We make FPV drone kits and sell them through hobby dealers. We need a 5-inch FPV quadcopter frame, delivered with its digital video set fitted; the customer adds motors, flight boards and battery.

1. Volume is 3,000 frames a year. It is a middle-priced product: cost matters, but not ahead of flying quality.
2. It carries four 2207-class motors, each fixed by four M3 screws on a 16 to 19 mm circle and pulling up to 15 N, with 127 mm propellers.
3. The propellers must stay out of a view 130° wide from the video camera.
4. The video set is ours to supply. The transmitter is 30.5 x 32.5 x 14.5 mm, weighs 28 g and gives off up to 16 W. The camera is 20 mm wide with M2 side screws. The antenna has a 3.8 mm stem. The pilot must be able to set the camera by hand anywhere from level to 35° up.
5. Flight boards come as a stack up to 16 mm high on a 30.5 mm M3 square, or as a small stack on a 20 mm M2 square.
6. It carries a 250 g six-cell battery, 78 mm long, under two 20 mm straps, and a 160 g action camera with the usual two-prong M5 hinge. Flying mass is about 0.7 kg.
7. With the antenna on and propellers off, it must fit a carton 270 x 230 mm in plan.
8. Frame and video set together must weigh no more than 260 g.
9. Pilots crash. An arm should take 100 N upward at its tip without breaking. Standing on flat ground, or pressed nose-first against a flat surface, the craft must not rest on screw heads or the lens.
10. A customer must be able to change a broken arm with hand tools, without taking out the electronics.

The designer's answer:

**What the numbers ask for**

Four motors at 15 N push 0.7 kg, so everything aboard is loaded as if by 60 / 0.7 = 86 m/s². At that rate the battery presses on its deck with 0.25 x 86 = 21 N and the action camera on its mount with 14 N. The arms have the hardest job: 15 N at the motor in flight, 100 N at the tip in a crash.

**Getting the propellers out of the picture**

1. *Short front arms almost sideways, long rear arms swept back.* A square layout with the same 226 mm motor diagonal puts the motors at ±80 mm. With the lens 72 mm ahead of centre, the propellers then enter the view 32° from straight ahead, which leaves only 64° clear. I put the front motors at X ±91, Y +31.5 and the rear ones at X ±89.5, Y -104.5. At 40° of tilt, where the lens sits furthest back, the propeller edge is 72° off straight ahead, so about 144° is clear. Front and rear motors are 136 mm apart, leaving 9 mm between propeller tips.

**Arms that can be replaced**

2. *Four separate arms between two plates.* A one-piece arm plate has fewer joints, but one broken arm scraps a blank as large as the whole frame. Here the roots lie between a lower and an upper plate, each 2.5 mm thick. Two M3 screws, 18 mm apart, hold each arm. They come from below through cone washers into knurled nuts pressed into the upper plate. Thrust makes a couple between the plates: 15 N x 102 mm over about 24 mm gives 64 N down at the inner screw, and with the thrust itself 79 N up at the upper plate's edge.

3. *A four-pronged key in the middle.* If the clamp slips in a crash, the two screws, with 0.1 mm of play all round, stop the root first; a prong with 0.15 mm a side backs them up against swinging.

4. *Arms 5.5 mm thick.* The rear arm governs. Its weakest section is at the outer screw, with about 11.4 mm of width left beside the hole. Thrust gives 15 x 108 / (11.4 x 5.5² / 6) = 28 MPa; 100 N at the tip, 133 mm away, gives 231 MPa. At 4 mm thick the crash figure would be 438 MPa, close to the limit of even a good carbon sheet.

5. *Sheet material: the main compromise.* Phenolic laminate is inexpensive and routs cleanly. It would carry thrust, but at about 7 GPa the rear arm would bend some 5 mm (15 x 102³ / (3 x 7,000 x 152)), and 231 MPa would break it. The arms and the two plates that clamp them are therefore 3K carbon twill and epoxy, 55 GPa and 500 MPa in bending. An arm of that sheet bends 0.6 mm and has about twice the strength that the knock asks of its plain section; it costs more and adds about 10 g to the frame. The other routed pieces are phenolic laminate.

**Bays for camera, boards and transmitter**

6. *Nose on the lower plate, tail on the upper plate.* This gives the camera a bay 30 mm high and the electronics one of 22 mm, without a full-length plate at both levels. Aluminium standoffs, 5 mm across, carry a 2 mm top plate.

7. *Flight stack.* Four countersunk M3 x 25 screws stand up from the upper plate, their heads flush so that the arms lie flat against it. A 4 mm lock nut seats the boards 2.2 mm above the ends of the arm screws and lets the camera lead pass beneath. A 16 mm stack leaves 2 mm under the top plate for the strap. The small stack has its own M2 holes and is fitted instead of the large one.

8. *Camera cage.* Two 2 mm side plates hold the camera through silicone dampers. One M2 screw a side is the pivot. A second runs in a curved slot whose ends stop the tilt at 0 and 40°. The pivot is 12 mm above the lower plate, and the camera's corners sweep 11.4 mm.

9. *Nose.* A second 2.5 mm layer under the nose reaches Y 76; the top plate's ears reach Y 72. The lens stays about 0.5 mm behind the line between them at every tilt.

10. *Transmitter cradle.* Soft walls pinch the unit, and four bosses lift it 4 mm over its harness. Eyes on the rear standoffs hold it down. Side ports and a 3.5 mm gap above let air through.

**Soft pieces that take the knocks**

11. *Moulded TPU for skids, cradle, antenna mount and action camera base.* At 12,000 skids a year, moulding beats printing on time per piece. It asks for 1° of draft on outer faces and 0.5° in bores.

12. *Skids 7.5 mm deep at the foot.* With the arms straight, they reach 0.3 mm below the lowest screw head.

**Making**

- Arms, lower plate and upper plate: routed from carbon sheet. Each arm is laid with threads of the weave running along its shank, because the sheet is much softer and weaker aslant. Top plate, bumper, key and side plates: routed from phenolic laminate. Inner corners are rounded for the cutter; the tab roots are relieved by drilling. Each arm shape serves both sides when turned over.
- Skids, cradle, antenna mount, camera base: injection moulded. The camera base needs one side core, and the leaning antenna seat needs a loose core.
- Battery pad and dampers: die cut from rubber and silicone sheet.
- Bought: standoffs, cone and plain washers, screws, nuts, the warning label and the video set.

**Assembly**

1. Press eight nuts into the upper plate. Fit the stack screws, their nuts and the rear standoffs.
2. Add arms, key and lower plate; tighten the eight arm screws through their cone washers.
3. Fit the front standoffs and bumper.
4. Build the camera cage and drop its tabs into the lower plate.
5. Slide the antenna mount over the tail standoffs.
6. Put the four nuts into the cradle, lay the harness over its tie and slide the transmitter in from behind. Stick the warning label on its left side, through the port. Lower the cradle into place, screw it down and push the antenna in.
7. Add top plate, camera base, battery pad and skids.

Arm, stack, standoff, nose and cradle screws get medium thread lock. To change an arm, unscrew its motor and skid, take out its two screws, slacken the other six and draw it off its prong; the electronics stay on the upper plate. Changing a stack screw also means taking out an arm, because the arm covers its head.

**Check against the brief**

1. Volume: processes suit 3,000 a year. Price: not costed.
2. Motors and propellers: slots take 16 to 19 mm circles, 9 mm between propellers; met. Thrust: 28 MPa is borne, and the rear arm bends 0.6 mm; how the flight control takes that is to be tested.
3. View: about 144° clear of propellers at the worst tilt; met. Near full tilt the top plate's ears can show in the upper corners of the picture.
4. Video set: fits; the tilt's range, 0 to 40°, is met. To set the tilt, the pilot must first slacken four camera screws with a hexagon key. Whether that counts as by hand is to be asked of the buyer; if not, they must become thumb screws. The dampers' grip is to be tested. So is cooling at 16 W, which needs the propellers' draught. On the ground there is none, and the case can then burn a hand and heat the battery above it. The transmitter must still be set to low power while the motors stand still, and to switch itself off after a time to be found by test, because in still air the case sheds only 1.3 W when 35 °C warmer than the air (0.0038 m² x 10 W/m²K x 35), less than a picture takes. The picture then reaches less far and soon ends; as the case also lands hot, a yellow hot-surface label shows on its left side, through the cradle's port.
5. Stacks: both patterns are there, and a 16 mm stack fits on the large one; met. The small stack's M2 screws are not supplied, and the arms must come off to fit them.
6. Battery and action camera: both have seats; met. The balance moves forward: the two loads sit 8.5 and 84.5 mm ahead of the motors' centre, which shifts it by (0.25 x 8.5 + 0.16 x 84.5) / 0.7 = 22 mm, so the front motors carry about two thirds of the weight: 2.3 N each in hover, of the 15 N that each can pull. The soft camera base will nod by an estimated 1.5° at full thrust; to be tested.
7. Carton: about 238 x 205 mm with antenna; met.
8. Mass: estimated at 240 g, of which the video set is 40 g; that is only 20 g below the limit, on estimate, so a complete frame is still to be weighed. With motors, boards and both loads aboard, the craft comes nearer 0.8 kg than 0.7, which lowers the loads under thrust by about an eighth and raises those at rest by about a seventh.
9. Arm knock: not yet shown. The plain section has 231 MPa against 500, but the screw hole can about halve the sheet's strength, which leaves under a tenth. Arm and clamp are to be tested, and the arm made wider at its outer screw if it breaks there. Standing: at flying mass 1.7 N at a foot bends a rear arm 0.14 mm (1.7 x 126³ / (3 x 55,000 x 152)), and the heads have 0.3 mm. The 0.16 mm left must cover the tolerances of skid, washer, screw head and arm, which are not yet added up. So it is not shown at rest, and not met in a hard landing; the skid's foot must become deeper to keep the heads clear. In phenolic the arm would bend about 1 mm and set them on the ground. Lens: 0.5 mm clear as drawn; here too play and tolerances are to be added up, and bumper and ears brought forward if they use it all.
10. Arm change: two arm screws out and six slackened with a hexagon key, the electronics left in place; met.

**Still open**

No frame should be sold before both of these are settled:

- the arms and the clamp round their roots, to be tested with 100 N at an arm's tip;
- the transmitter's switch-off on the ground: the set supplied must have both settings, low power and switch-off, and the time is to be found by test. The model has nothing that would do this instead, and until it is settled the case can still burn a hand.

design.py (build123d, millimetres) builds the pieces and their assembly, and ends with product, the parts list, where each made piece names the folder of its shop programs. Its other words: bodies: what moves as one, the first standing still; joins: how the copies of a body hold; joints: a tree, each at 0 in the pose drawn; holds_by: the pair that keeps a setting, or hand, or load; stops: copies that meet at the end of a range; cables: drawn only; order: each copy with the way it comes from, and how far; show: about six seconds of the product at work; yearly: how many are made in a year; spec: the ratings, loads, sizes and flows of such a product; tools: tool points with their payload. Part 1 of 2:

FILE: design.py
"""5-inch deadcat FPV quadcopter frame, with its digital video set.

Frame coordinates: X across, Y forward, Z up from the underside of the lower plate, origin amid the
eight arm screws. Outlines are lists of corners (x, y, radius); a symmetric one gives one half."""
import math

from build123d import *


# ---------------------------------------------------------------- sheets and heights
FLIGHT_SHEET = "3K twill carbon fibre and epoxy, 55 GPa and 500 MPa in bending"  # the sections are sized for it
LAMINATE = "phenolic laminate"
ARM_T = 5.5
PLATE_T = 2.5
TOP_T = 2
SIDE_T = 2
REAR_BAY = 22  # takes a flight stack 16 high under the battery strap
FRONT_BAY = ARM_T + PLATE_T + REAR_BAY
ARM_Z = PLATE_T
UPPER_Z = ARM_Z + ARM_T
DECK_Z = UPPER_Z + PLATE_T
TOP_Z = DECK_Z + REAR_BAY
ROOF_Z = TOP_Z + TOP_T
NOSE_Y, EAR_Y = 76, 72  # front of the bumper, and of the top plate; the lens stays behind the line between them
DRAFT = 1
CORE_DRAFT = 0.5  # in their bores and on faces that grip
SHUT_OFF = 3  # on faces that run on to where a mould shuts steel on steel

# ---------------------------------------------------------------- holes and fits
M3, M3_PITCH, M3_CORE, M3_CLEAR = 3, 0.5, 2.5, 3.2
M2, M2_PITCH, M2_CLEAR = 2, 0.4, 2.2
M3_SINK, M2_SINK = 6.72, 4.48  # ISO 10642 heads
M5, M5_CLEAR, M5_NUT_AF, M5_NUT_H = 5, 5.2, 8, 4.7  # ISO 4032
PRESS_NUT_HOLE = 4.2  # M3 broaching nut
PRESS_NUT_D, PRESS_NUT_H, PRESS_NUT_SHANK = 5.6, 1.5, 1.5
KNURL_D, KNURL_DEPTH, KNURL_TEETH = 4.28, 0.2, 18  # as set: its crests cut their own grooves in the laminate
RELIEF_D = 1.2  # drilled in the corners of tabs and their slots
PLAY = 0.15  # between routed pieces that meet
SNUG = 0.05  # round a tab in its slot, and round a standoff in its eye
NIP = 0.04  # the side plates stand so much taller than the standoffs, and the top plate clamps them
LEAD_IN = 0.4
EDGE_BREAK = 0.3  # chamfer on the holes, windows and outline of each routed piece, on the face that lies up; drawn square
SQUEEZE = 0.2  # of a TPU seat, on each side

# ---------------------------------------------------------------- screw pattern, right half
FRONT_MOTOR = (91, 31.5)
REAR_MOTOR = (89.5, -104.5)
INNER_SCREW = (7, 10.2)
OUTER_SCREW = (22, 20)
NOSE_POST = (14, 68)
FRONT_POST = (12.2, 29)
MID_POST = (12.3, -30.5)
TAIL_POST = (12.3, -70)
BAY_Y, BAY_SQUARE = -50.4, 20  # 20 x 20 video unit pattern, M2
STACK_SQUARE = 30.5  # 30.5 x 30.5 flight stack pattern, M3
MINI_STACK_Y, MINI_STACK_SQUARE = -9, 20  # 20 x 20 flight stack pattern, M2, sunk above the arms
STACK_SCREW_L, THIN_NUT_H = 25, 1.8  # the stud takes the flight stack and a thin nylon nut, DIN 439 M3
LOCK_NUT_H = 4  # ISO 10511 M3; on the studs it seats the boards above the arm screws' ends and the camera's lead

# ---------------------------------------------------------------- arms: x toward the tip, origin on the motor axis
MOTOR_CIRCLES = (16, 19)  # four M3 slots take both bolt circles of 22xx and 23xx motors
MOTOR_SLOT_ANGLE = 45
MOTOR_RELIEF_D = 6.5  # for the clip of the motor's shaft
PAD = [(25.6, 0, 2), (22, 4, 10), (16, 7.2, 15), (10.3, 8.7, 2), (7.4, 11.9, 1.5), (2.8, 11.5, 1.5), (0.6, 8.8, 2),
       (-2.4, 8.8, 2), (-5.2, 11.6, 1.5), (-9.2, 11.9, 1.5), (-12.4, 8.2, 6), (-18.5, 4.7, 12)]
TIP_WINDOW = [(20.7, 0, 1.5), (18.7, 2.2, 1.5), (11.6, 3.5, 1.1), (8.9, 0, 1.1)]
# Roots, in frame coordinates: the edge that leads in from the shank, and the edge that leads back to it.
FRONT_ROOT = ([(29.5, 26.8, 10), (23.5, 26.4, 4), (3, 14, 2), (PLAY / 2, 14, 0.5)],
              [(15.4, PLAY / 2, 0.5), (15.4, 3.4, 1.5), (25.4, 11.8, 3), (28.4, 15.2, 5)])
REAR_ROOT = ([(21, -28, 5), (15.6, -25.2, 5), (PLAY / 2, -14.3, 0.5)],
             [(18, -PLAY / 2, 0.5), (27.3, -16.3, 15)])
KEY_HUB, KEY_PRONG, KEY_SPAN = 9, 3, 16

# ---------------------------------------------------------------- lower plate and bumper
LOWER_PLATE = [(0, -14.7, 2), (14.5, -24.9, 12), (32.9, -27.5, 6.1), (15.8, 3.8, 1.5), (28.6, 14.4, 5),
               (27.7, 22, 8), (17, 35.5, 14), (17, 71.6, 3), (0, 77, 38)]
LOWER_WINDOWS = [[(0, 15.8, 1.2), (5.8, 20, 1.2), (2, 25.5, 1.5), (0, 25.5, 0)],
                 [(0, 47.9, 0), (2.3, 47.9, 0.8), (6.9, 61.7, 1.2), (5, 63.6, 1.5), (0, 63.6, 0)]]
LOWER_EYE = [(3.9, 31.5, 1.1), (9.7, 36.8, 2), (9.7, 50.5, 0.8), (3.9, 40.2, 2)]
NOSE_NOTCHES = [(47.6, 3.4), (62.6, 6)]  # round ends of the nose window: y, diameter
BUMPER = [(0, 66.7, 3), (18.5, 64.2, 1), (18.5, 72.1, 3.5), (0, 78, 40)]

# ---------------------------------------------------------------- upper plate
UPPER_PLATE = [(0, -70.7, 0), (2.6, -70.7, 2.4), (3.7, -75.9, 1.5), (15.7, -74, 4), (15.7, -42.6, 25), (28.9, -19.5, 6),
               (19.5, -1.8, 17), (28.2, 17, 6), (24, 26, 5), (13, 24.5, 6), (0, 15.6, 3)]
UPPER_WINDOWS = [[(0, -67.6, 1.5), (6.2, -64, 0.8), (0, -51, 0.8)],
                 [(0, -34.7, 8), (6.1, -33.6, 2), (4.1, -28.8, 4), (0, -25.4, 2)]]
UPPER_EYE = [(9.8, -55.9, 0.8), (9.8, -46.2, 1.5), (3.8, -41.4, 1), (3.8, -48, 1.5)]
TIE_SLOTS = [((5.4, -70.6), (7.3, -70.6), 1.6), ((20, 5.4), (21.6, 9), 2.2)]  # for cable ties: ends, width

# ---------------------------------------------------------------- top plate and pad
TOP_PLATE = [(0, -68.5, 3), (9.5, -79, 2.5), (16.2, -75, 4), (16.2, -65, 6), (15.2, -60, 8), (15.2, -40, 15),
             (17, -32, 15), (20, -18, 10), (18, 0, 30), (19.5, 16, 10), (16.6, 30, 15), (16.6, 60, 10),
             (17.4, 65, 6), (17.4, EAR_Y, 3.4), (11.6, EAR_Y, 3), (8, 64.5, 3), (0, 64.5, 0)]  # notched for the camera's view
WAIST_WINDOW = [(0, -34, 3), (6, -32.5, 2), (5.6, -26, 2), (0, -22, 2)]
TOP_NOSE_WINDOW = [(0, 32, 0), (5, 32, 2), (10.2, 37, 2), (10.2, 45.5, 2), (0, 45.5, 0)]
TOP_EYES = [[(3.5, -56, 1.5), (9.5, -60.5, 1.5), (9.5, -42, 1.5), (3.5, -38.5, 1.5)],
            [(3.5, -14, 2), (10.5, -17.5, 2), (13, 0, 2), (3.5, 7, 2)],
            [(6.5, 10.5, 1.2), (13.5, 5.5, 1.2), (11, 15, 1.2), (6.5, 17, 1.2)]]  # lighten the plate
STUD_RELIEF_D = 4.2  # keeps the plate off the ends of the flight stack's studs
BATTERY_PAD = [(0, -62, 3), (5, -65, 2), (14.2, -65, 3), (14.2, -37, 2), (9.2, -34, 2), (9.2, -27.2, 2),
               (17.2, -24, 2), (18.8, -17, 8), (17, 0, 30), (18.2, 16, 5), (13, 21.5, 3), (0, 21.5, 0)]
BATTERY_PAD_T = 2
BATTERY_Y = -28  # middle of a six-cell pack 78 long, under both of its 20 mm straps

# ---------------------------------------------------------------- camera cage
CAMERA_W, CAMERA_H, CAMERA_L = 20, 19.5, 12  # 20 mm digital camera, M2 side screws
LENS_D, LENS_L = 15.5, 9
CAMERA_Y, CAMERA_Z = 57, 14.5  # the tilt axis
TILT, TILT_MAX = 20, 40
LOCK_R = 6.5  # from the pivot screw to the locking screw
CAMERA_THREAD = 3.5
WASHER_T = 0.3  # ISO 7089 M2
DAMPER_T, DAMPER_R, DAMPER_HOLE = 1.5, 4.6, 3
DAMPER = [(-DAMPER_R, -DAMPER_R, 4), (LOCK_R + DAMPER_R, -DAMPER_R, 4), (LOCK_R + DAMPER_R, DAMPER_R, 4), (-DAMPER_R, DAMPER_R, 4)]
DAMPER_SQUEEZE = 0.15
SIDE_X = CAMERA_W / 2 + DAMPER_T - DAMPER_SQUEEZE
TAB_L = 5.6
TAB_Y = 60
TOP_TABS_Y = (50.5, TAB_Y)
SIDE_FRONT_Y, SIDE_FOOT_Y, SIDE_HEAD_Y = 65, 44, 35
SIDE_WINDOW = [(39.5, 28.5, 1), (47.5, 28.5, 1), (47.5, 6, 1)]

# ---------------------------------------------------------------- standoffs and cone washers
POST_D, POST_THREAD, POST_CHAMFER = 5, 8, 0.3
CONE_D, CONE_TOP_D, CONE_H, CONE_RIM = 9.5, 6.8, 3.2, 0.5
CONE_BORE, CONE_FLOOR = 5.7, 1.7  # the arm screws end just past their press nuts

# ---------------------------------------------------------------- skid: same axes as the arm
SKID = [(29.2, 0, 1.8), (23.8, 5.6, 14), (16.6, 9.3, 20), (9.6, 11.1, 15), (4.4, 10.9, 2), (1.1, 8.3, 2),
        (-2, 8.3, 2), (-5.2, 11.3, 1.5), (-8.7, 11.6, 1.5), (-14.2, 7.2, 5), (-16.1, 4.6, 2), (-16.1, 0, 0)]
SKID_T, SKID_FLOOR = 6, 2  # with its foot it reaches below every screw head
HEEL_POCKET = [(-5.4, 0, 0.8), (-9.5, 2.6, 2), (-11.6, 6, 1), (-13.9, 3.9, 1), (-13.9, 0, 0)]  # cored from the arm's side
FLANK_POCKET = [(11.5, 5, 0.8), (19.8, 3.5, 0.7), (15.7, 6.9, 4), (11.5, 8.1, 0.8)]
SKID_BORE = 6.1
SKID_NOTCH_D = 1.6
LIP_FROM, LIP_H, LIP_PLAY = 11, ARM_T, 0.15
FOOT = [(28, 0, 1), (24.2, 4, 8), (20.4, 6.2, 0.6), (19.4, 4.8, 0.6), (22.6, 2.3, 3), (23, 0, 0)]
FOOT_H = 1.5
RIBS, RIB_PITCH, RIB_L, RIB_W, RIB_H = 4, 1.3, 8, 0.7, 0.4

# ---------------------------------------------------------------- video unit and cradle
UNIT_W, UNIT_L, UNIT_H, UNIT_Y = 30.5, 32.5, 14.5, -49.6  # O3 class digital video unit
UNIT_SCREWS, UNIT_GROOVES, UNIT_GROOVE_PITCH = 25.5, 7, 3  # its own corner screws and cooling grooves
WARNING_LABEL = [(-5.5, 3, 1), (5.5, 3, 1), (0, 12.5, 1)]  # on the unit's left side, in view through the cradle's port
WARNING_LABEL_T = 0.2
CRADLE_X, CRADLE_END_Y = 17.9, -70.2
BOSS_H = 4
EYE_Z = BOSS_H + UNIT_H  # underside of the four eyes, which fill the gap between the unit and the top plate
CRADLE_SIDE = [(8.3, -74, 3.8), (16.3, -74, 3.4), (16.3, CRADLE_END_Y, 0), (CRADLE_X, CRADLE_END_Y, 1),
               (CRADLE_X, -26.5, 4.4), (8.3, -26.5, 3)]
WELL_REAR, WELL_FRONT = -64.2, -36.6  # between these it is open to the air above
REAR_ROOM = [(0, -78, 0), (19, -78, 0), (19, -70.1, 0), (16.4, -70.1, 0), (16.4, -69, 0), (15.3, -66.9, 0),
             (15.3, WELL_REAR, 0), (0, WELL_REAR, 0)]  # under the rear eyes: leads the unit in
FRONT_ROOM = [(0, WELL_FRONT, 0), (15.3, WELL_FRONT, 0), (15.3, -34.8, 0), (13.9, -33.4, 0), (15.4, -31.6, 0), (15.4, -29.5, 0),
              (19, -29.5, 0), (19, -22, 0), (0, -22, 0)]  # under the front eyes: stops the unit by its corners
LEDGE_X, BOSS_R = 10.6, 3.4
CRADLE_TIE_Y, CRADLE_TIE_W, LEDGE_T = -39.2, 3.6, 1.8
PORT_W, PORT_Z = 15, 6  # at its foot; passes the card and a USB-C plug of 12.35 x 6.5
PORT_TOP_W = 23  # passes the rear battery strap, 20 wide, above the unit
NUT_POCKET_AF, NUT_POCKET_Z = 4.1, 1.5  # for ISO 4032 M2
UNIT_Z = DECK_Z + BOSS_H
SOCKET_X, SOCKET_Z = -1.5, 4  # harness socket in the unit's rear face
PLUG_W, PLUG_L, PLUG_H = 7, 4.6, 2.8  # 1.0 mm pitch, six ways
PLUG_AT = (5.8, -32.8, 13.3)
WIRE_D, WIRE_PITCH = 0.8, 1
WIRES = ["#c8282c", "#c9c04a", "#f2f2f2", "#1c1c1c", "#b5604a", "#b4b4b4"]

# ---------------------------------------------------------------- antenna and its mount
LEAN = 40
SOCKET_TOP = (-90.1, 34.3)  # y and z of the socket's mouth
SOCKET_W, SOCKET_END_Y, SOCKET_BLEND = 10.8, -92.3, 0.8
SOCKET_L, SOCKET_STEP = 8, 0.5  # it stands out of the arch by these, along its axis and on its aft face
SOCKET_GRIP = 11.5
STEM_D, STEM_L = 3.8, 35
HEAD_D, HEAD_TOP_D, HEAD_L = 17.2, 16, 17
NECK_D, NECK_L = 6, 3
SLEEVE_R, SLEEVE_END_Y = 4, -75.6
ARCH_H = 20
GRIP_RING, GRIP_RING_L = 0.1, 2  # the only part of a sleeve that is tight on its standoff
BAR_Y, BAR_W, BAR_H, BAR_BLEND = -73.1, 2.9, 5, 1.2
ARCH = [(0, -89, 0), (7.3, -89, 2.5), (11.4, -79.5, 0), (11.4, -74.5, 0), (0, -74.5, 0)]
ARCH_OPENING = [(0, -83.2, 0), (6.2, -83.2, 1.5), (9.3, -78.3, 3), (8.8, -74, 0), (0, -74, 0)]
BAND_Y, BAND_Z, SLIT_W = -80.7, 26.5, 1.3  # the slit lets the antenna's leads through, but not its stem
CHEEK_T, CHEEK_L, CHEEK_R, CHEEK_SPLAY, CHEEK_Z = 4.8, 17.8, 4.2, 7, 25
CHEEK_POCKET = ((12.7, -77), (13, -82), 1.8)  # cored from above: ends, width
CHEEK_FLOOR_Z, CHEEK_FLOOR_RISE = 14, 38  # the pocket's floor follows the cheek's underside
WEB = [(13.6, -89.2, 0), (11, -89, 2), (7.4, -85.4, 0), (10.4, -79.5, 0), (13.6, -79.5, 0)]
WEB_T = 3.6

# ---------------------------------------------------------------- action camera base
BASE = [(0, 25, 0), (16, 25, 3.8), (16, 36, 2), (14, 40, 4), (14, 57, 4), (17.2, 62, 3), (17.2, 71.4, 3.2),
        (11.5, 71.4, 2.8), (8, 64.5, 3), (0, 64.5, 0)]
BASE_T = 2.5
BRACES = [[(0, 34.3, 0), (6, 34.3, 2), (9, 32.1, 2), (15.3, 32.1, 1), (15.3, 35.4, 1), (8.5, 38.5, 3), (0, 38.5, 0)],
          [(0, 57.5, 0), (9, 57.5, 3), (16.2, 62, 1.5), (16.2, 64.9, 1), (10.5, 64.9, 2), (6.5, 61.7, 2), (0, 61.7, 0)]]
BRACE_H = 11  # two ribs tie the fingers to the four screws, and leave the camera 40 degrees of tilt
FINGER_T, FINGER_GAP, FINGER_R = 2.9, 3.3, 7.5  # three-finger action camera joint, M5, at the bolt's height
FINGER_Y, FINGER_Z, FINGER_FLANK, FINGER_FOOT = 48, 12.5, 45, 25.5
NUT_BOSS_R, NUT_SEAT_AF = 6.3, 7.7
NUT_LIP, NUT_LIP_AF = 1, 7.3  # keeps the nut in when the camera's thumb screw is out
NUT_BOSS_POCKET = (3.4, 8, 6.3)  # cored from below: width, length, depth


# ================================================================ outlines and patterns
def contour(corners):
    """A face inside the corners, each rounded by its radius."""
    points = [Vector(x, y) for x, y, _ in corners]
    if sum(a.cross(b).Z for a, b in zip(points, points[1:] + points[:1])) < 0:
        return contour(corners[::-1])
    with BuildSketch() as face:
        with BuildLine():
            ends = []
            for before, corner, after, (*_, radius) in zip(points[-1:] + points, points, points[1:] + points[:1], corners):
                come, go = (corner - before).normalized(), (after - corner).normalized()
                reach = radius * math.tan(math.radians(come.get_angle(go)) / 2)
                ends.append((corner - come * reach, corner + go * reach, come))
                if radius:
                    TangentArc(*ends[-1][:2], tangent=come)
            for (_, start, _), (end, _, come) in zip(ends[-1:] + ends, ends):
                assert (end - start).dot(come) > 0.01, f"two radii overlap at {end}"
                Line(start, end)
        make_face()
    return face.sketch


def drafted(sketch, height, angle=DRAFT):
    """The sketch drawn out along Z, narrowing as it goes."""
    bodies = []
    for face in sketch.faces():
        with BuildPart() as body:
            extrude(face, amount=height, dir=(0, 0, 1))
            draft(body.faces() - body.faces().filter_by(Plane.XY), Plane(face.center(), z_dir=(0, 0, height)), angle)
        bodies.append(body.part)
    return bodies


def lean(height, angle=DRAFT):
    return height * math.tan(math.radians(angle))


def mirrored(corners):
    return [(-x, y, radius) for x, y, radius in reversed(corners)]


def across(half):
    """The whole of an outline that is symmetric about the centreline."""
    return [c for c in half if c[0] or c[2]] + [c for c in mirrored(half) if c[0]]


def along(half):
    """The whole of an outline that is symmetric about an arm's axis."""
    return [(y, x, radius) for x, y, radius in across([(y, x, radius) for x, y, radius in half])]


def pair(*points):
    return [(side * x, y) for x, y in points for side in (1, -1)]


def four(x, y, centre_y=0):
    return pair((x, centre_y + y), (x, centre_y - y))


def polar(radius, angle):
    return radius * math.cos(math.radians(angle)), radius * math.sin(math.radians(angle))


ARM_SCREWS = four(*INNER_SCREW) + four(*OUTER_SCREW)
STACK_SCREWS = four(STACK_SQUARE / 2, STACK_SQUARE / 2)
MINI_STACK_SCREWS = four(MINI_STACK_SQUARE / 2, MINI_STACK_SQUARE / 2, MINI_STACK_Y)
BAY_SCREWS = four(BAY_SQUARE / 2, BAY_SQUARE / 2, BAY_Y)
FRONT_POSTS = pair(NOSE_POST, FRONT_POST)
REAR_POSTS = pair(MID_POST, TAIL_POST)
SLOT_R = sum(MOTOR_CIRCLES) / 4
SLOT_TRAVEL = (MOTOR_CIRCLES[1] - MOTOR_CIRCLES[0]) / 2


def heading(motor):
    """An arm's shank points from its outer screw to its motor."""
    return math.degrees(math.atan2(motor[1] - math.copysign(OUTER_SCREW[1], motor[1]), motor[0] - OUTER_SCREW[0]))


def motor_slots(width):
    with BuildSketch() as slots:
        with PolarLocations(SLOT_R, 4, MOTOR_SLOT_ANGLE):
            SlotCenterToCenter(SLOT_TRAVEL, width)
    return slots.sketch


def tab_slots(stations):
    """Slots for the tabs of both side plates, relieved in their corners."""
    with BuildSketch() as slots:
        with Locations(*pair(*[(SIDE_X + SIDE_T / 2, y) for y in stations])):
            Rectangle(SIDE_T + 2 * SNUG, TAB_L + 2 * SNUG)
            with GridLocations(SIDE_T + 2 * SNUG, TAB_L + 2 * SNUG, 2, 2):
                Circle(RELIEF_D / 2)
    return slots.sketch


# ================================================================ routed pieces
def arm(motor, root):
    """The right arm to that motor. Turned over, it is the left one."""
    fore = math.copysign(1, motor[1])
    frame = Plane((*motor, 0), x_dir=(*polar(1, heading(motor)), 0), z_dir=(0, 0, 1))

    def local(x, y):
        point = frame.to_local_coords(Vector(x, y))
        return point.X, point.Y

    hub, half, tip = KEY_HUB / 2 + PLAY, KEY_PRONG / 2 + PLAY, KEY_SPAN / 2 + PLAY
    shoulder = hub * math.sqrt(2) - PLAY / 2
    slot = [((u - v) / math.sqrt(2), (u + v) / math.sqrt(2), r)
            for u, v, r in ((hub, half, 1.2), (tip, half, 1.2), (tip, -half, 1.2), (hub, -half, 1.2))]
    seat = [(x, fore * y, r) for x, y, r in [(PLAY / 2, shoulder, 0.5), *slot, (shoulder, PLAY / 2, 0.5)]]
    corners = [(*local(x, y), r) for x, y, r in root[0] + seat + root[1]][::int(fore)]
    with BuildPart() as part:
        with BuildSketch():
            add(contour(PAD + corners + [(x, -y, r) for x, y, r in PAD[:0:-1]]))
            add(contour(along(TIP_WINDOW)), mode=Mode.SUBTRACT)
            add(motor_slots(M3_CLEAR), mode=Mode.SUBTRACT)
        extrude(amount=ARM_T)
        Hole(MOTOR_RELIEF_D / 2)
        with Locations(*[local(x, fore * y) for x, y in (INNER_SCREW, OUTER_SCREW)]):
            Hole(M3_CLEAR / 2)
    return part.part


def make_front_arm():
    return arm(FRONT_MOTOR, FRONT_ROOT)


def make_rear_arm():
    return arm(REAR_MOTOR, REAR_ROOT)


def make_arm_key():
    """A prong enters each arm's root and keeps it from swinging"""
    hub, half, tip = KEY_HUB / 2, KEY_PRONG / 2, KEY_SPAN / 2
    prong = [(hub, -half, 1.2), (tip, -half, 1.2), (tip, half, 1.2), (hub, half, 1.2), (hub, hub, 0.8)]
    corners = [(*tuple(Vector(x, y).rotate(Axis.Z, turn))[:2], r) for turn in range(0, 360, 90) for x, y, r in prong]
    with BuildPart() as part:
        extrude(contour(corners), amount=ARM_T)
        Hole(M3_CLEAR / 2)
    return part.part


def make_lower_plate():
    with BuildPart() as part:
        with BuildSketch():
            add(contour(across(LOWER_PLATE)))
            for window in [*map(across, LOWER_WINDOWS), LOWER_EYE, mirrored(LOWER_EYE)]:
                add(contour(window), mode=Mode.SUBTRACT)
            for y, diameter in NOSE_NOTCHES:
                with Locations((0, y)):
                    Circle(diameter / 2, mode=Mode.SUBTRACT)
            add(tab_slots([TAB_Y]), mode=Mode.SUBTRACT)
        extrude(amount=PLATE_T)
        with Locations(*ARM_SCREWS, *FRONT_POSTS):
            Hole(M3_CLEAR / 2)
    return part.part


def make_upper_plate():
    with BuildPart() as part:
        with BuildSketch():
            add(contour(across(UPPER_PLATE)))
            for window in [*map(across, UPPER_WINDOWS), UPPER_EYE, mirrored(UPPER_EYE)]:
                add(contour(window), mode=Mode.SUBTRACT)
            for start, end, width in TIE_SLOTS:
                for a, b in zip(pair(start), pair(end)):
                    SlotCenterPoint((Vector(a) + Vector(b)) / 2, b, width, mode=Mode.SUBTRACT)
        extrude(amount=PLATE_T)
        with Locations(*ARM_SCREWS):
            Hole(PRESS_NUT_HOLE / 2)
        with Locations(*REAR_POSTS):
            Hole(M3_CLEAR / 2)
        for screws, hole, sink in ((STACK_SCREWS, M3_CLEAR, M3_SINK), (MINI_STACK_SCREWS + BAY_SCREWS, M2_CLEAR, M2_SINK)):
            with Locations(*[Pos(x, y) * Rot(180, 0, 0) for x, y in screws]):
                CounterSinkHole(hole / 2, sink / 2, counter_sink_angle=90)
    return part.part


def make_top_plate():
    """Carries the battery, whose two straps lie in its waists, over the flight stack and the video unit."""
    with BuildPart() as part:
        with BuildSketch():
            add(contour(across(TOP_PLATE)))
            for window in [across(WAIST_WINDOW), across(TOP_NOSE_WINDOW), *TOP_EYES, *map(mirrored, TOP_EYES)]:
                add(contour(window), mode=Mode.SUBTRACT)
            add(tab_slots(TOP_TABS_Y), mode=Mode.SUBTRACT)
        extrude(amount=TOP_T)
        with Locations(*FRONT_POSTS, *REAR_POSTS):
            Hole(M3_CLEAR / 2)
        with Locations(*STACK_SCREWS):
            Hole(STUD_RELIEF_D / 2)
    return part.part


def make_nose_bumper():
    with BuildPart() as part:
        extrude(contour(across(BUMPER)), amount=PLATE_T)
        with Locations(*pair(NOSE_POST)):
            Hole(M3_CLEAR / 2)
    return part.part


def make_side_plate():
    """x is the frame's Y, y the frame's Z. The ends of the curved slot stop the camera"""
    def tab(y, root, end):
        way = math.copysign(TAB_L / 2, root - end)
        return [(y - way, root, 0), (y - way, end, 0.6), (y + way, end, 0.6), (y + way, root, 0)]

    shoulder = TOP_Z + NIP
    foot = tab(TAB_Y, ARM_Z, PLAY)
    head = [corner for y in reversed(TOP_TABS_Y) for corner in tab(y, shoulder, ROOF_Z - PLAY)]
    with BuildPart() as part:
        with BuildSketch():
            add(contour([(SIDE_FOOT_Y, ARM_Z, 2), *foot, (SIDE_FRONT_Y, ARM_Z, 0.5), (SIDE_FRONT_Y, shoulder, 0.5),
                         *head, (SIDE_HEAD_Y, shoulder, 1.5)]))
            add(contour(SIDE_WINDOW), mode=Mode.SUBTRACT)
            SlotArc(Edge.make_circle(LOCK_R, Plane((CAMERA_Y, CAMERA_Z, 0)), 90, 90 + TILT_MAX), M2_CLEAR,
                    mode=Mode.SUBTRACT)
        extrude(amount=SIDE_T)
        with Locations((CAMERA_Y, CAMERA_Z)):
            Hole(M2_CLEAR / 2)
        with Locations(*[(y, z) for y, z, radius in foot + head if not radius]):
            Hole(RELIEF_D / 2)
    return part.part


# ================================================================ moulded pieces
def skid_pockets():
    with BuildSketch() as mouths:
        Circle(MOTOR_RELIEF_D / 2)
        add(contour(along(HEEL_POCKET)))
        add(contour(FLANK_POCKET))
        add(contour([(x, -y, radius) for x, y, radius in FLANK_POCKET]))
    return drafted(mouths.sketch, SKID_FLOOR - SKID_T)


def make_skid():
    """z = 0 lies against the arm; the lip wraps the arm's tip."""
    with BuildPart() as part:
        with BuildSketch(mode=Mode.PRIVATE) as sole:
            add(contour(along(SKID)))
            with Locations(SKID[-1][:2]):
                Circle(SKID_NOTCH_D / 2, mode=Mode.SUBTRACT)
        add(drafted(sole.sketch, -SKID_T))
        chamfer(part.faces().sort_by(Axis.Z)[0].outer_wire().edges(), LEAD_IN)
        with BuildSketch(mode=Mode.PRIVATE) as lip:
            add(contour(along(SKID)))
            offset(contour(along(PAD[:6])), LIP_PLAY, mode=Mode.SUBTRACT)
            split(bisect_by=Plane.YZ.offset(LIP_FROM))
        add(drafted(lip.sketch, LIP_H))
        with BuildSketch(Plane.XY.offset(-SKID_T)):
            add(contour(along(FOOT)))
        extrude(amount=-FOOT_H)
        with BuildSketch(Plane.XY.offset(-SKID_T)):
            with GridLocations(RIB_PITCH, 0, RIBS, 1):
                SlotOverall(RIB_L, RIB_W, rotation=90)
        extrude(amount=-RIB_H)
        add(drafted(contour(along(TIP_WINDOW)), -SKID_T, -DRAFT), mode=Mode.SUBTRACT)
        extrude(motor_slots(M3_CLEAR), amount=-SKID_T, mode=Mode.SUBTRACT)
        with Locations((0, 0, -SKID_FLOOR)):
            add(drafted(motor_slots(SKID_BORE), SKID_FLOOR - SKID_T, -DRAFT), mode=Mode.SUBTRACT)
        add(skid_pockets(), mode=Mode.SUBTRACT)
    return part.part


def cradle_well():
    """The open middle of the cradle, and the port in each of its walls."""
    with BuildPart(mode=Mode.PRIVATE) as ports:
        with BuildSketch(Plane.YZ):
            add(contour([(UNIT_Y - PORT_W / 2, PORT_Z, 1), (UNIT_Y + PORT_W / 2, PORT_Z, 1),
                         (UNIT_Y + PORT_TOP_W / 2, REAR_BAY, 0), (UNIT_Y - PORT_TOP_W / 2, REAR_BAY, 0)]))
        extrude(amount=CRADLE_X + 2, both=True)
        split(bisect_by=Plane((CRADLE_X + 1, 0, PORT_Z), z_dir=(-1, 0, lean(1, SHUT_OFF))))
        split(bisect_by=Plane((-CRADLE_X - 1, 0, PORT_Z), z_dir=(1, 0, lean(1, SHUT_OFF))))
    with BuildPart() as well:
        with BuildSketch():
            with Locations((0, (WELL_REAR + WELL_FRONT) / 2)):
                Rectangle(UNIT_W - 2 * SQUEEZE, WELL_FRONT - WELL_REAR)
        extrude(amount=REAR_BAY)
        draft(well.faces().filter_by(Axis.X), Plane.XY, -CORE_DRAFT)
        draft(well.faces().filter_by(Axis.Y), Plane.XY.offset(EYE_Z), -SHUT_OFF)
        add(ports.part)
    return well.part


def cradle_rooms():
    """What is clear under the cradle's eyes. Each room meets the well face to face."""
    rooms = []
    for half, toward_well in ((REAR_ROOM, -1), (FRONT_ROOM, 0)):
        with BuildPart() as room:
            add(drafted(Plane.XY.offset(EYE_Z) * contour(across(half)), -EYE_Z, -DRAFT))
            draft(room.faces().sort_by(Axis.Y)[toward_well], Plane.XY.offset(EYE_Z), SHUT_OFF)
        rooms.append(room.part)
    return rooms


def make_video_cradle():
    """The video unit slides in from behind, between two walls that pinch it, on four bosses that hold it clear of the harness.
    Four eyes lie on its corners, under the top plate, and tie the walls to the rear standoffs.
    The bosses and the tie run out square to the ends of the well"""
    with BuildPart(mode=Mode.PRIVATE) as boss:
        with BuildSketch(mode=Mode.PRIVATE) as foot:
            SlotCenterPoint((0, BOSS_R / 2), (0, 0), 2 * BOSS_R)
        add(drafted(foot.sketch, BOSS_H))
        chamfer(boss.faces().sort_by(Axis.Z)[-1].edges(), LEAD_IN)
    with BuildPart() as part:
        add(drafted(Plane.XY.offset(REAR_BAY) * contour(CRADLE_SIDE), -REAR_BAY))
        add(cradle_well(), mode=Mode.SUBTRACT)
        with Locations(*[Pos(*post, EYE_Z) * Rot(180, 0, 0) for post in (MID_POST, TAIL_POST)]):
            Cylinder(POST_D / 2 + SNUG, 2 * (REAR_BAY - EYE_Z), align=(Align.CENTER, Align.CENTER, Align.MAX), mode=Mode.SUBTRACT)
            Cone(POST_D / 2, POST_D / 2 + LEAD_IN, LEAD_IN, align=(Align.CENTER, Align.CENTER, Align.MAX), mode=Mode.SUBTRACT)
        with BuildSketch():
            with Locations((LEDGE_X, BAY_Y)):
                Rectangle(UNIT_W / 2 + 1 - LEDGE_X, BAY_SQUARE + BOSS_R, align=(Align.MIN, Align.CENTER))
        extrude(amount=LEDGE_T, taper=DRAFT)
        with Locations(*[Pos(*screw) * Rot(0, 0, turn) for screw, turn in zip(BAY_SCREWS[::2], (0, 180))]):
            add(boss.part)
        mirror(about=Plane.YZ)
        with BuildSketch():
            with Locations((0, CRADLE_TIE_Y)):
                Rectangle(BAY_SQUARE, CRADLE_TIE_W)
        extrude(amount=LEDGE_T, taper=DRAFT)
        add(cradle_rooms(), mode=Mode.SUBTRACT)
        with Locations(*BAY_SCREWS):
            Hole(M2_CLEAR / 2)
        with BuildSketch(Plane.XY.offset(NUT_POCKET_Z)):
            with Locations(*BAY_SCREWS):
                RegularPolygon(NUT_POCKET_AF / 2, 6, major_radius=False)
        extrude(amount=BOSS_H, mode=Mode.SUBTRACT)
    return part.part


ANTENNA_AT = Plane((0, *SOCKET_TOP), x_dir=(1, 0, 0), z_dir=(0, *polar(1, 90 + LEAN)))
SOCKET_SECTION = Plane(ANTENNA_AT.origin, x_dir=(1, 0, 0), z_dir=-ANTENNA_AT.y_dir)
CHEEK_AT = Plane((*TAIL_POST, 0), x_dir=(*polar(1, CHEEK_SPLAY - 90), 0), z_dir=(*polar(1, CHEEK_SPLAY + 180), 0))
SLEEVE_TOP = DECK_Z + EYE_Z


def waisted(sketch, low, high):
    """The sketch drawn out from the antenna mount's parting to both heights, narrowing each way."""
    with BuildPart() as body:
        for z in (low, high):
            add(drafted(Plane.XY.offset(CHEEK_Z) * sketch, z - CHEEK_Z))
    return body.part


def socket_back(inset):
    """The sloping aft face of the socket, moved inward."""
    return Plane(ANTENNA_AT.from_local_coords((0, inset - SOCKET_W / 2)), z_dir=ANTENNA_AT.y_dir)


def antenna_seat(beyond=LEAD_IN):
    """The bore that grips the antenna's stem, with a lead-in at its mouth, slit along its forward side."""
    radius, depth = STEM_D / 2 - SQUEEZE, SOCKET_GRIP + STEM_D
    with BuildPart() as bore:
        with BuildSketch(SOCKET_SECTION):
            Polygon((0, -depth), (radius - lean(depth, CORE_DRAFT), -depth), (radius, -LEAD_IN), (radius + LEAD_IN, 0),
                    (radius + LEAD_IN, beyond), (0, beyond), align=None)
        revolve(axis=Axis(ANTENNA_AT.origin, ANTENNA_AT.z_dir))
        foot, mouth = SLIT_W / 2 - lean(depth / 2, CORE_DRAFT), SLIT_W / 2 + lean(depth / 2 + beyond, CORE_DRAFT)
        with BuildSketch(SOCKET_SECTION):
            Polygon((-foot, -depth), (foot, -depth), (mouth, beyond), (-mouth, beyond), align=None)
        extrude(amount=-SOCKET_W)
    return bore.part


def sleeve_bore():
    """Slides freely on a standoff, but for one short ring."""
    radius, half = POST_D / 2, GRIP_RING_L / 2
    low, high = radius + lean(CHEEK_Z - DECK_Z, CORE_DRAFT), radius + lean(SLEEVE_TOP - CHEEK_Z, CORE_DRAFT)
    with BuildPart() as bore:
        with BuildSketch(Plane.XZ):
            Polygon((0, DECK_Z), (low + LEAD_IN, DECK_Z), (low, DECK_Z + LEAD_IN), (radius, CHEEK_Z - half - LEAD_IN),
                    (radius - GRIP_RING, CHEEK_Z - half), (radius - GRIP_RING, CHEEK_Z + half), (radius, CHEEK_Z + half + LEAD_IN),
                    (high, SLEEVE_TOP), (0, SLEEVE_TOP), align=None)
        revolve(axis=Axis.Z)
    return bore.part


def arch_opening():
    """Under the arch and the band that carries the socket."""
    return drafted(Plane.XY.offset(BAND_Z) * contour(across(ARCH_OPENING)), DECK_Z - BAND_Z, -DRAFT)[0]


def bar_notch():
    """Between the sleeves, above the cross bar."""
    floor = Plane.XY.offset(DECK_Z + BAR_H)
    with BuildPart() as notch:
        with BuildSketch(floor):
            with Locations((0, BAR_Y)):
                Rectangle(2 * (TAIL_POST[0] - SLEEVE_R - LEAD_IN), BAR_W)
        extrude(amount=ARCH_H - BAR_H)
        draft(notch.faces().filter_by(Axis.X), floor, -CORE_DRAFT)
        draft(notch.faces().filter_by(Axis.Y), floor, -SHUT_OFF)
    return notch.part


def cheek_pocket():
    start, end, width = CHEEK_POCKET
    with BuildPart() as pocket:
        with BuildSketch(mode=Mode.PRIVATE) as plan:
            SlotCenterPoint((Vector(start) + Vector(end)) / 2, end, width)
        add(drafted(Plane.XY.offset(DECK_Z) * plan.sketch, REAR_BAY, -CORE_DRAFT))
        split(bisect_by=Plane((*start, CHEEK_FLOOR_Z), z_dir=(0, *polar(1, 90 - CHEEK_FLOOR_RISE))))
    return pocket.part


def make_antenna_mount():
    """In frame coordinates. Two sleeves carry an arch with the antenna's socket, and two cheeks that guard it."""
    x, y = TAIL_POST
    with BuildPart(mode=Mode.PRIVATE) as socket:
        with BuildSketch(SOCKET_SECTION):
            Rectangle(2 * SOCKET_W, SOCKET_GRIP, align=(Align.CENTER, Align.MAX))
        extrude(amount=SOCKET_W / 2, both=True)
        plan = contour(across([(0, SOCKET_END_Y, 0), (SOCKET_W / 2, SOCKET_END_Y, 1.5), (SOCKET_W / 2, y, 0), (0, y, 0)]))
        add(waisted(plan, DECK_Z, TOP_Z + SOCKET_W), mode=Mode.INTERSECT)
        back = socket.faces().sort_by(Axis(ANTENNA_AT.origin, ANTENNA_AT.y_dir))[0]
        fillet(back.edges().sort_by(Axis.Z)[1:], SOCKET_BLEND)
    with BuildPart(mode=Mode.PRIVATE) as cheek:
        with BuildSketch(CHEEK_AT):
            with BuildLine():
                end = CenterArc((CHEEK_L, CHEEK_Z), CHEEK_R, -55, 145)
                Polyline(end @ 1, (0, SLEEVE_TOP - 2 * LEAD_IN), (0, DECK_Z), (y - SLEEVE_END_Y + 0.5, DECK_Z), end @ 0)
            make_face()
        extrude(amount=CHEEK_T, both=True)
        with BuildSketch(mode=Mode.PRIVATE) as plan:
            with Locations(Pos(x, y) * Rot(0, 0, CHEEK_SPLAY)):
                Rectangle(CHEEK_T, 4 * CHEEK_L)
        add(waisted(plan.sketch, DECK_Z, TOP_Z), mode=Mode.INTERSECT)
    with BuildPart(mode=Mode.PRIVATE) as side:
        add(waisted(contour([(x - SLEEVE_R, y + SLEEVE_R, SLEEVE_R / 2), (x - SLEEVE_R, SLEEVE_END_Y, 0.8),
                             (x + SLEEVE_R, SLEEVE_END_Y, 2.5), (x + SLEEVE_R, y + SLEEVE_R, SLEEVE_R)]), DECK_Z, SLEEVE_TOP))
        chamfer(side.faces().sort_by(Axis.Z)[-1].edges(), LEAD_IN)
        add(cheek.part)
        add(waisted(contour(WEB), CHEEK_Z - WEB_T / 2, CHEEK_Z + WEB_T / 2))
        add(cheek_pocket(), mode=Mode.SUBTRACT)
    with BuildPart(mode=Mode.PRIVATE) as bar:
        with BuildSketch(Plane.YZ):
            with Locations((BAR_Y, 0)):
                add(contour(across([(BAR_W / 2 - lean(BAR_H), DECK_Z, BAR_BLEND), (BAR_W / 2, DECK_Z + BAR_H, 0),
                                    (BAR_W / 2 + lean(CHEEK_Z - DECK_Z - BAR_H, SHUT_OFF), CHEEK_Z, 0)])))
        extrude(amount=x, both=True)
        add(bar_notch(), mode=Mode.SUBTRACT)
    with BuildPart() as part:
        add(waisted(contour(across(ARCH)), DECK_Z, DECK_Z + ARCH_H))
        split(bisect_by=socket_back(SOCKET_STEP))
        split(bisect_by=ANTENNA_AT.offset(-SOCKET_L), keep=Keep.BOTTOM)
        add(socket.part)
        add(arch_opening(), mode=Mode.SUBTRACT)
        with BuildSketch(mode=Mode.PRIVATE) as ahead:
            add(contour(across(ARCH_OPENING)))
            split(bisect_by=Plane.XZ.offset(-BAND_Y), keep=Keep.BOTTOM)
        add(drafted(Plane.XY.offset(BAND_Z) * ahead.sketch, ARCH_H, -DRAFT), mode=Mode.SUBTRACT)
        add(side.part)
        mirror(side.part, about=Plane.YZ)
        add(bar.part)
        with Locations(*pair(TAIL_POST)):
            add(sleeve_bore(), mode=Mode.SUBTRACT)
        add(antenna_seat(), mode=Mode.SUBTRACT)
    return part.part


FINGER_PITCH = FINGER_T + FINGER_GAP
NUT_X = FINGER_PITCH + FINGER_T / 2
NUT_BOSS_X = NUT_X + M5_NUT_H + NUT_LIP
NUT_SEAT = Plane((NUT_X, FINGER_Y, FINGER_Z), x_dir=(0, 1, 0), z_dir=(1, 0, 0))


def finger_bore(beyond=LEAD_IN):
    """The way of the action camera's M5 thumb screw, and the pocket of its nut behind a lip."""
    with BuildPart() as bore:
        with BuildSketch(NUT_SEAT.offset(-2 * NUT_X - 1)):
            Circle(M5_CLEAR / 2)
        extrude(amount=2 * NUT_X + 1, taper=-CORE_DRAFT)
        with BuildSketch(NUT_SEAT):
            RegularPolygon(NUT_SEAT_AF / 2, 6, major_radius=False)
        extrude(amount=M5_NUT_H, taper=-CORE_DRAFT)
        with BuildSketch(NUT_SEAT.offset(M5_NUT_H)):
            RegularPolygon(NUT_LIP_AF / 2, 6, major_radius=False)
        extrude(amount=NUT_LIP + LEAD_IN, taper=-20)
        extrude(bore.faces().sort_by(Axis.X)[-1], amount=beyond)
    return bore.part


def nut_boss_pocket():
    width, length, depth = NUT_BOSS_POCKET
    with BuildSketch() as mouth:
        with Locations((NUT_X + M5_NUT_H / 2 - LEAD_IN, FINGER_Y)):
            RectangleRounded(width, length, 1)
    return drafted(mouth.sketch, depth)[0]


def crown(radius, flank):
    """In the YZ plane: an arc round the bolt, with straight flanks at that angle down to the top plate."""
    spread = (FINGER_Z + radius * math.cos(math.radians(flank))) / math.tan(math.radians(flank))
    with BuildSketch(Plane.YZ) as face:
        with BuildLine():
            arc = CenterArc((FINGER_Y, FINGER_Z), radius, 90 - flank, 2 * flank)
            Polyline(arc @ 1, ((arc @ 1).X - spread, 0), ((arc @ 0).X + spread, 0), arc @ 0)
        make_face()
    return face.sketch


def make_camera_base():
    """Carries an action camera above the nose; its underside shows through the nose windows.
    The camera's own thumb screw draws the three fingers onto its two, against the captive nut."""
    top = FINGER_Z + FINGER_R + 1
    with BuildPart(mode=Mode.PRIVATE) as fingers:
        with BuildSketch(mode=Mode.PRIVATE) as plan:
            with Locations((0, FINGER_Y)):
                with GridLocations(FINGER_PITCH, 0, 3, 1):
                    Rectangle(FINGER_T + 2 * lean(FINGER_Z), FINGER_FOOT)
        add(drafted(plan.sketch, top))
        extrude(crown(FINGER_R, FINGER_FLANK), amount=NUT_BOSS_X, both=True, mode=Mode.INTERSECT)
    with BuildPart(mode=Mode.PRIVATE) as boss:
        with BuildSketch(Plane.XZ):
            Polygon((FINGER_PITCH, 0), (NUT_BOSS_X + lean(FINGER_Z), 0), (NUT_BOSS_X - lean(top - FINGER_Z), top), (FINGER_PITCH, top), align=None)
        extrude(amount=-2 * FINGER_Y)
        extrude(crown(NUT_BOSS_R, 90 - 2 * DRAFT), amount=2 * NUT_BOSS_X, both=True, mode=Mode.INTERSECT)
    with BuildPart() as part:
        add(drafted(contour(across(BASE)), BASE_T))
        for brace in BRACES:
            add(drafted(contour(across(brace)), BRACE_H))
        add(fingers.part)
        add(boss.part)
        add(finger_bore(), mode=Mode.SUBTRACT)
        add(nut_boss_pocket(), mode=Mode.SUBTRACT)
        with Locations(*FRONT_POSTS):
            Hole(M3_CLEAR / 2)
    return part.part


# ================================================================ cut from soft sheet
def make_battery_pad():
    """Self-adhesive; keeps the battery from sliding"""
    with BuildPart() as part:
        with BuildSketch():
            add(contour(across(BATTERY_PAD)))
            for window in [across(WAIST_WINDOW), *TOP_EYES, *map(mirrored, TOP_EYES)]:
                add(contour(window), mode=Mode.SUBTRACT)
        extrude(amount=BATTERY_PAD_T)
    return part.part


def make_camera_damper():
    """Lies between camera and side plate: it damps vibration, and its friction keeps the tilt"""
    with BuildPart() as part:
        extrude(contour(DAMPER), amount=DAMPER_T)
        with Locations((0, 0), (LOCK_R, 0)):
            Hole(DAMPER_HOLE / 2)
    return part.part


# ================================================================ bought pieces
def screw(d, length, head, key):
    """head: (radius, height) points from the shank to its top; key: size and depth of the hexagon socket."""
    top = head[-1][1]
    with BuildPart() as part:
        with BuildSketch(Plane.XZ):
            Polygon((0, -length), (0.4 * d, -length), (d / 2, 0.1 * d - length), *head, (0, top), align=None)
        revolve(axis=Axis.Z)
        with BuildSketch(Plane.XY.offset(top)):
            RegularPolygon(key[0] / 2, 6, major_radius=False)
        extrude(amount=-key[1], mode=Mode.SUBTRACT)
    return part.part


def cap_screw(d, length, head_d, key):
    return screw(d, length, [(d / 2, 0), (head_d / 2, 0), (head_d / 2, 0.9 * d), (head_d / 2 - 0.1 * d, d)], (key, 0.55 * d))


def sunk_screw(d, length, head_d, key):
    return screw(d, length, [(d / 2, (d - head_d) / 2), (head_d / 2, 0)], (key, 0.5 * d))


def button_screw(length):
    """ISO 7380 M3"""
    with BuildPart() as part:
        with BuildSketch(Plane.XZ):
            with BuildLine():
                dome = RadiusArc((2.85, 0.25), (1.25, 1.65), -2.9)
                Polyline(dome @ 1, (0, 1.65), (0, -length), (1.2, -length), (M3 / 2, 0.3 - length), (M3 / 2, 0), (2.85, 0), dome @ 0)
            make_face()
        revolve(axis=Axis.Z)
        with BuildSketch(Plane.XY.offset(1.65)):
            RegularPolygon(1, 6, major_radius=False)
        extrude(amount=-1.1, mode=Mode.SUBTRACT)
    return part.part


def nut(d, flats, height, collar=0):
    with BuildPart() as part:
        with BuildSketch():
            RegularPolygon(flats / 2, 6, major_radius=False)
        extrude(amount=height)
        if collar:
            Cylinder(flats / 2 - 0.15, collar, align=(Align.CENTER, Align.CENTER, Align.MIN))
        Hole(d / 2)
    return part.part


def make_arm_screw():
    return cap_screw(M3, 14, 5.5, 2.5)


def make_standoff_screw():
    return button_screw(8)


def make_nose_screw():
    return button_screw(10)


def make_skid_screw():
    return button_screw(12)


def make_stack_screw():
    return sunk_screw(M3, STACK_SCREW_L, M3_SINK, 2)


def make_cradle_screw():
    return sunk_screw(M2, 6, M2_SINK, 1.3)


def make_camera_screw():
    return cap_screw(M2, 6, 3.8, 1.5)


def make_skid_nut():
    return nut(M3, 5.5, 2.4, collar=LOCK_NUT_H)


def make_stack_nut():
    return nut(M3, 5.5, THIN_NUT_H)


def make_stack_lock_nut():
    return nut(M3, 5.5, 2.4, collar=LOCK_NUT_H)


def make_camera_base_nut():
    return nut(M5, M5_NUT_AF, M5_NUT_H)


def make_cradle_nut():
    return nut(M2, 4, 1.6)


def make_camera_washer():
    with BuildPart() as part:
        Cylinder(2.5, WASHER_T, align=(Align.CENTER, Align.CENTER, Align.MIN))
        Hole(M2_CLEAR / 2)
    return part.part

def make_press_nut():
    """The straight knurl on its shank keeps it from turning in the laminate."""
    with BuildPart() as part:
        with BuildSketch(Plane.XZ):
            Polygon((0, 0), (0, -PRESS_NUT_SHANK), (KNURL_D / 2 - LEAD_IN, -PRESS_NUT_SHANK), (KNURL_D / 2, LEAD_IN - PRESS_NUT_SHANK),
                    (KNURL_D / 2, 0), align=None)
        revolve(axis=Axis.Z)
        with BuildSketch():
            with PolarLocations(KNURL_D / 2, KNURL_TEETH):
                RegularPolygon(KNURL_DEPTH, 4)
        extrude(amount=-PRESS_NUT_SHANK, mode=Mode.SUBTRACT)
        Cylinder(PRESS_NUT_D / 2, PRESS_NUT_H, align=(Align.CENTER, Align.CENTER, Align.MIN))
        Hole(M3 / 2)
    return part.part


def standoff(length):
    with BuildPart() as part:
        Cylinder(POST_D / 2, length, align=(Align.CENTER, Align.CENTER, Align.MIN))
        chamfer(part.edges().filter_by(GeomType.CIRCLE), POST_CHAMFER)
        Hole(M3_CORE / 2)
        with Locations(Pos(0, 0, length), Rot(180, 0, 0)):
            CounterSinkHole(M3 / 2, M3 / 2 + POST_CHAMFER / 2, POST_THREAD, counter_sink_angle=90)
    return part.part


def make_front_standoff():
    return standoff(FRONT_BAY)


def make_rear_standoff():
    return standoff(REAR_BAY)


def make_cone_washer():
    """Spreads the screw's load over the laminate and shields its head."""
    with BuildPart() as part:
        with BuildSketch(Plane.XZ):
            Polygon((M3_CLEAR / 2, 0), (CONE_D / 2, 0), (CONE_D / 2, CONE_RIM), (CONE_TOP_D / 2, CONE_H),
                    (CONE_BORE / 2, CONE_H), (CONE_BORE / 2, CONE_FLOOR), (M3_CLEAR / 2, CONE_FLOOR), align=None)
        revolve(axis=Axis.Z)
    return part.part


def make_video_unit():
    """A closed metal case: harness socket and antenna leads behind, camera lead in front, USB-C and card at the side."""
    with BuildPart() as part:
        with BuildSketch():
            RectangleRounded(UNIT_W, UNIT_L, 2.5)
        extrude(amount=UNIT_H)
        chamfer(part.edges().group_by(Axis.Z)[0] + part.edges().group_by(Axis.Z)[-1], 0.5)
        with Locations((0, 0, UNIT_H)):
            with GridLocations(UNIT_GROOVE_PITCH, 0, UNIT_GROOVES, 1):
                Box(1.2, 20, 1.2, mode=Mode.SUBTRACT)
            with GridLocations(UNIT_SCREWS, UNIT_SCREWS, 2, 2):
                Hole(1.5, 1)
        with Locations((SOCKET_X, -UNIT_L / 2, SOCKET_Z)):
            Box(PLUG_W, 1, PLUG_H, mode=Mode.SUBTRACT)
        with BuildSketch(Plane.YZ.offset(UNIT_W / 2)):
            with Locations((0, 5.5)):
                SlotOverall(9, 3.2)
            with Locations((0, 10)):
                Rectangle(11.5, 1.2)
        extrude(amount=-5, mode=Mode.SUBTRACT)
    return part.part


def make_warning_label():
    """Self-adhesive; y runs up from the video unit's underside."""
    with BuildPart() as part:
        extrude(contour(WARNING_LABEL), amount=WARNING_LABEL_T)
    return part.part


CAMERA_HOLES = [(side, z) for side in (1, -1) for z in (0, LOCK_R)]


def make_camera():
    """Origin on the tilt axis; it looks along +Y."""
    with BuildPart() as part:
        with BuildSketch(Plane.XZ):
            RectangleRounded(CAMERA_W, CAMERA_H, 1.5)
        extrude(amount=CAMERA_L / 2, both=True)
        with BuildSketch():
            with BuildLine():
                front = CAMERA_L / 2 + LENS_L
                glass = TangentArc((0, front), (LENS_D / 2 - 1.8, front - 1), tangent=(1, 0))
                Polyline(glass @ 1, (LENS_D / 2 - 1.2, front), (LENS_D / 2 - 0.5, front), (LENS_D / 2, front - 0.5),
                         (LENS_D / 2, front - 4.5), (LENS_D / 2 - 1, front - 5.5), (LENS_D / 2 - 1, 0), (0, 0), glass @ 0)
            make_face()
        revolve(axis=Axis.Y)
        with Locations(*[Pos(side * CAMERA_W / 2, 0, z) * Rot(0, side * 90, 0) for side, z in CAMERA_HOLES]):
            Hole(M2 / 2, CAMERA_THREAD)
    return part.part


def make_antenna():
    """Origin at the socket's mouth."""
    with BuildPart() as part:
        with BuildSketch(Plane.XZ):
            add(contour([(0, -SOCKET_GRIP, 0), (STEM_D / 2, -SOCKET_GRIP, 0.5), (STEM_D / 2, STEM_L - NECK_L, 0),
                         (NECK_D / 2, STEM_L - NECK_L, 0.6), (NECK_D / 2, STEM_L, 1), (HEAD_D / 2, STEM_L, 1),
                         (HEAD_TOP_D / 2, STEM_L + HEAD_L, 1.2), (0, STEM_L + HEAD_L, 0)]))
        revolve(axis=Axis.Z)
    return part.part


def make_harness_plug():
    """Keyed by the recess in its top; the wires enter at y = 0."""
    with BuildPart() as part:
        Box(PLUG_W, PLUG_L, PLUG_H, align=(Align.CENTER, Align.MIN, Align.CENTER))
        with Locations((0, PLUG_L, PLUG_H / 2)):
            Box(PLUG_W - 1.6, PLUG_L - 1.2, 1, align=(Align.CENTER, Align.MAX, Align.CENTER), mode=Mode.SUBTRACT)
        with BuildSketch(Plane.XZ.offset(-PLUG_L)):
            with GridLocations(WIRE_PITCH, 0, len(WIRES), 1):
                Rectangle(0.5, 0.8)
        extrude(amount=2, mode=Mode.SUBTRACT)
    return part.part


# ================================================================ places
STANDING = Rot(-90 - math.degrees(math.atan2(NOSE_Y - EAR_Y, ROOF_Z)), 0, 0) * Pos(0, -NOSE_Y, 0)
CAMERA_AT = Pos(0, CAMERA_Y, CAMERA_Z) * Rot(TILT, 0, 0)
OVER = Rot(180, 0, 0)


def level(z, points=((0, 0),), turn=Rot(0, 0, 0)):
    return [STANDING * Pos(x, y, z) * turn for x, y in points]


def seat(motor, side, z):
    """A motor's axis at height z, x toward the arm's tip."""
    return STANDING * Pos(side * motor[0], motor[1], z) * Rot(0, 0, 90 + side * (heading(motor) - 90))


def camera_side(side, x, z=0):
    """On the camera's side, z outward and x toward the locking screw."""
    return STANDING * CAMERA_AT * Location(Plane((side * x, 0, z), x_dir=(0, 0, 1), z_dir=(side, 0, 0)))


def point(x, y, z, on=Location()):
    return [round(v, 5) for v in (STANDING * on * Pos(x, y, z)).position]


def way(x, y, z, on=Location()):
    return [round(b - a, 5) for a, b in zip(point(0, 0, 0, on), point(x, y, z, on))]


UP, DOWN = way(0, 0, 1), way(0, 0, -1)

# One screw holds each skid until the motor's four replace it: motor, side, direction of its slot.
SKIDS = [(FRONT_MOTOR, 1, 225), (FRONT_MOTOR, -1, 135), (REAR_MOTOR, 1, 135), (REAR_MOTOR, -1, 135)]

if __name__ == "__main__":
    front_arm, rear_arm, side_plate, skid = make_front_arm(), make_rear_arm(), make_side_plate(), make_skid()
    front_standoff, rear_standoff, cone_washer = make_front_standoff(), make_rear_standoff(), make_cone_washer()
    arm_screw, press_nut, standoff_screw, nose_screw = make_arm_screw(), make_press_nut(), make_standoff_screw(), make_nose_screw()
    stack_screw, stack_lock_nut, stack_nut = make_stack_screw(), make_stack_lock_nut(), make_stack_nut()
    cradle_screw, cradle_nut, skid_screw, skid_nut = make_cradle_screw(), make_cradle_nut(), make_skid_screw(), make_skid_nut()
    camera_screw, camera_washer, camera_damper = make_camera_screw(), make_camera_washer(), make_camera_damper()
    assembly = Compound(children=[
        STANDING * make_lower_plate(),  # Lower plate-1
        STANDING * Pos(0, 0, UPPER_Z) * make_upper_plate(),  # Upper plate-1
        STANDING * Pos(0, 0, TOP_Z) * make_top_plate(),  # Top plate-1
        STANDING * Pos(0, 0, -PLATE_T) * make_nose_bumper(),  # Nose bumper-1
        STANDING * Pos(0, 0, ARM_Z) * Rot(0, 0, 45) * make_arm_key(),  # Arm key-1
        seat(FRONT_MOTOR, 1, ARM_Z) * front_arm,  # Front arm-1
        seat(FRONT_MOTOR, -1, UPPER_Z) * OVER * front_arm,  # Front arm-2
        seat(REAR_MOTOR, 1, ARM_Z) * rear_arm,  # Rear arm-1
        seat(REAR_MOTOR, -1, UPPER_Z) * OVER * rear_arm,  # Rear arm-2
        *[place * cone_washer for place in level(0, ARM_SCREWS, OVER)],  # Cone washer
        *[place * arm_screw for place in level(-CONE_FLOOR, ARM_SCREWS, OVER)],  # Arm screw
        *[place * press_nut for place in level(DECK_Z, ARM_SCREWS)],  # Press nut
        *[place * stack_screw for place in level(UPPER_Z, STACK_SCREWS, OVER)],  # Stack screw
        *[place * stack_lock_nut for place in level(DECK_Z, STACK_SCREWS)],  # Stack lock nut
        *[place * stack_nut for place in level(DECK_Z + LOCK_NUT_H, STACK_SCREWS)],  # Stack nut
        *[place * front_standoff for place in level(ARM_Z, FRONT_POSTS)],  # Front standoff
        *[place * rear_standoff for place in level(DECK_Z, REAR_POSTS)],  # Rear standoff
        *[place * standoff_screw for place in level(UPPER_Z, REAR_POSTS, OVER)],  # Standoff screw
        *[place * standoff_screw for place in level(0, pair(FRONT_POST), OVER)],  # Standoff screw
        *[place * standoff_screw for place in level(ROOF_Z, REAR_POSTS)],  # Standoff screw
        *[place * nose_screw for place in level(-PLATE_T, pair(NOSE_POST), OVER)],  # Nose screw
        *[place * nose_screw for place in level(ROOF_Z + BASE_T, FRONT_POSTS)],  # Nose screw
        *[STANDING * Location(Plane.YZ.offset(x)) * side_plate for x in (SIDE_X, -SIDE_X - SIDE_T)],  # Side plate
        STANDING * CAMERA_AT * make_camera(),  # Camera-1
        *[camera_side(side, CAMERA_W / 2) * camera_damper for side in (1, -1)],  # Camera damper
        *[camera_side(side, SIDE_X + SIDE_T, z) * camera_washer for side, z in CAMERA_HOLES],  # Camera washer
        *[camera_side(side, SIDE_X + SIDE_T + WASHER_T, z) * camera_screw for side, z in CAMERA_HOLES],  # Camera screw
        STANDING * Pos(0, 0, DECK_Z) * make_video_cradle(),  # Video cradle-1
        *[place * cradle_screw for place in level(UPPER_Z, BAY_SCREWS, OVER)],  # Cradle screw
        *[place * cradle_nut for place in level(DECK_Z + NUT_POCKET_Z, BAY_SCREWS)],  # Cradle nut
        STANDING * Pos(0, UNIT_Y, UNIT_Z) * make_video_unit(),  # Video unit-1
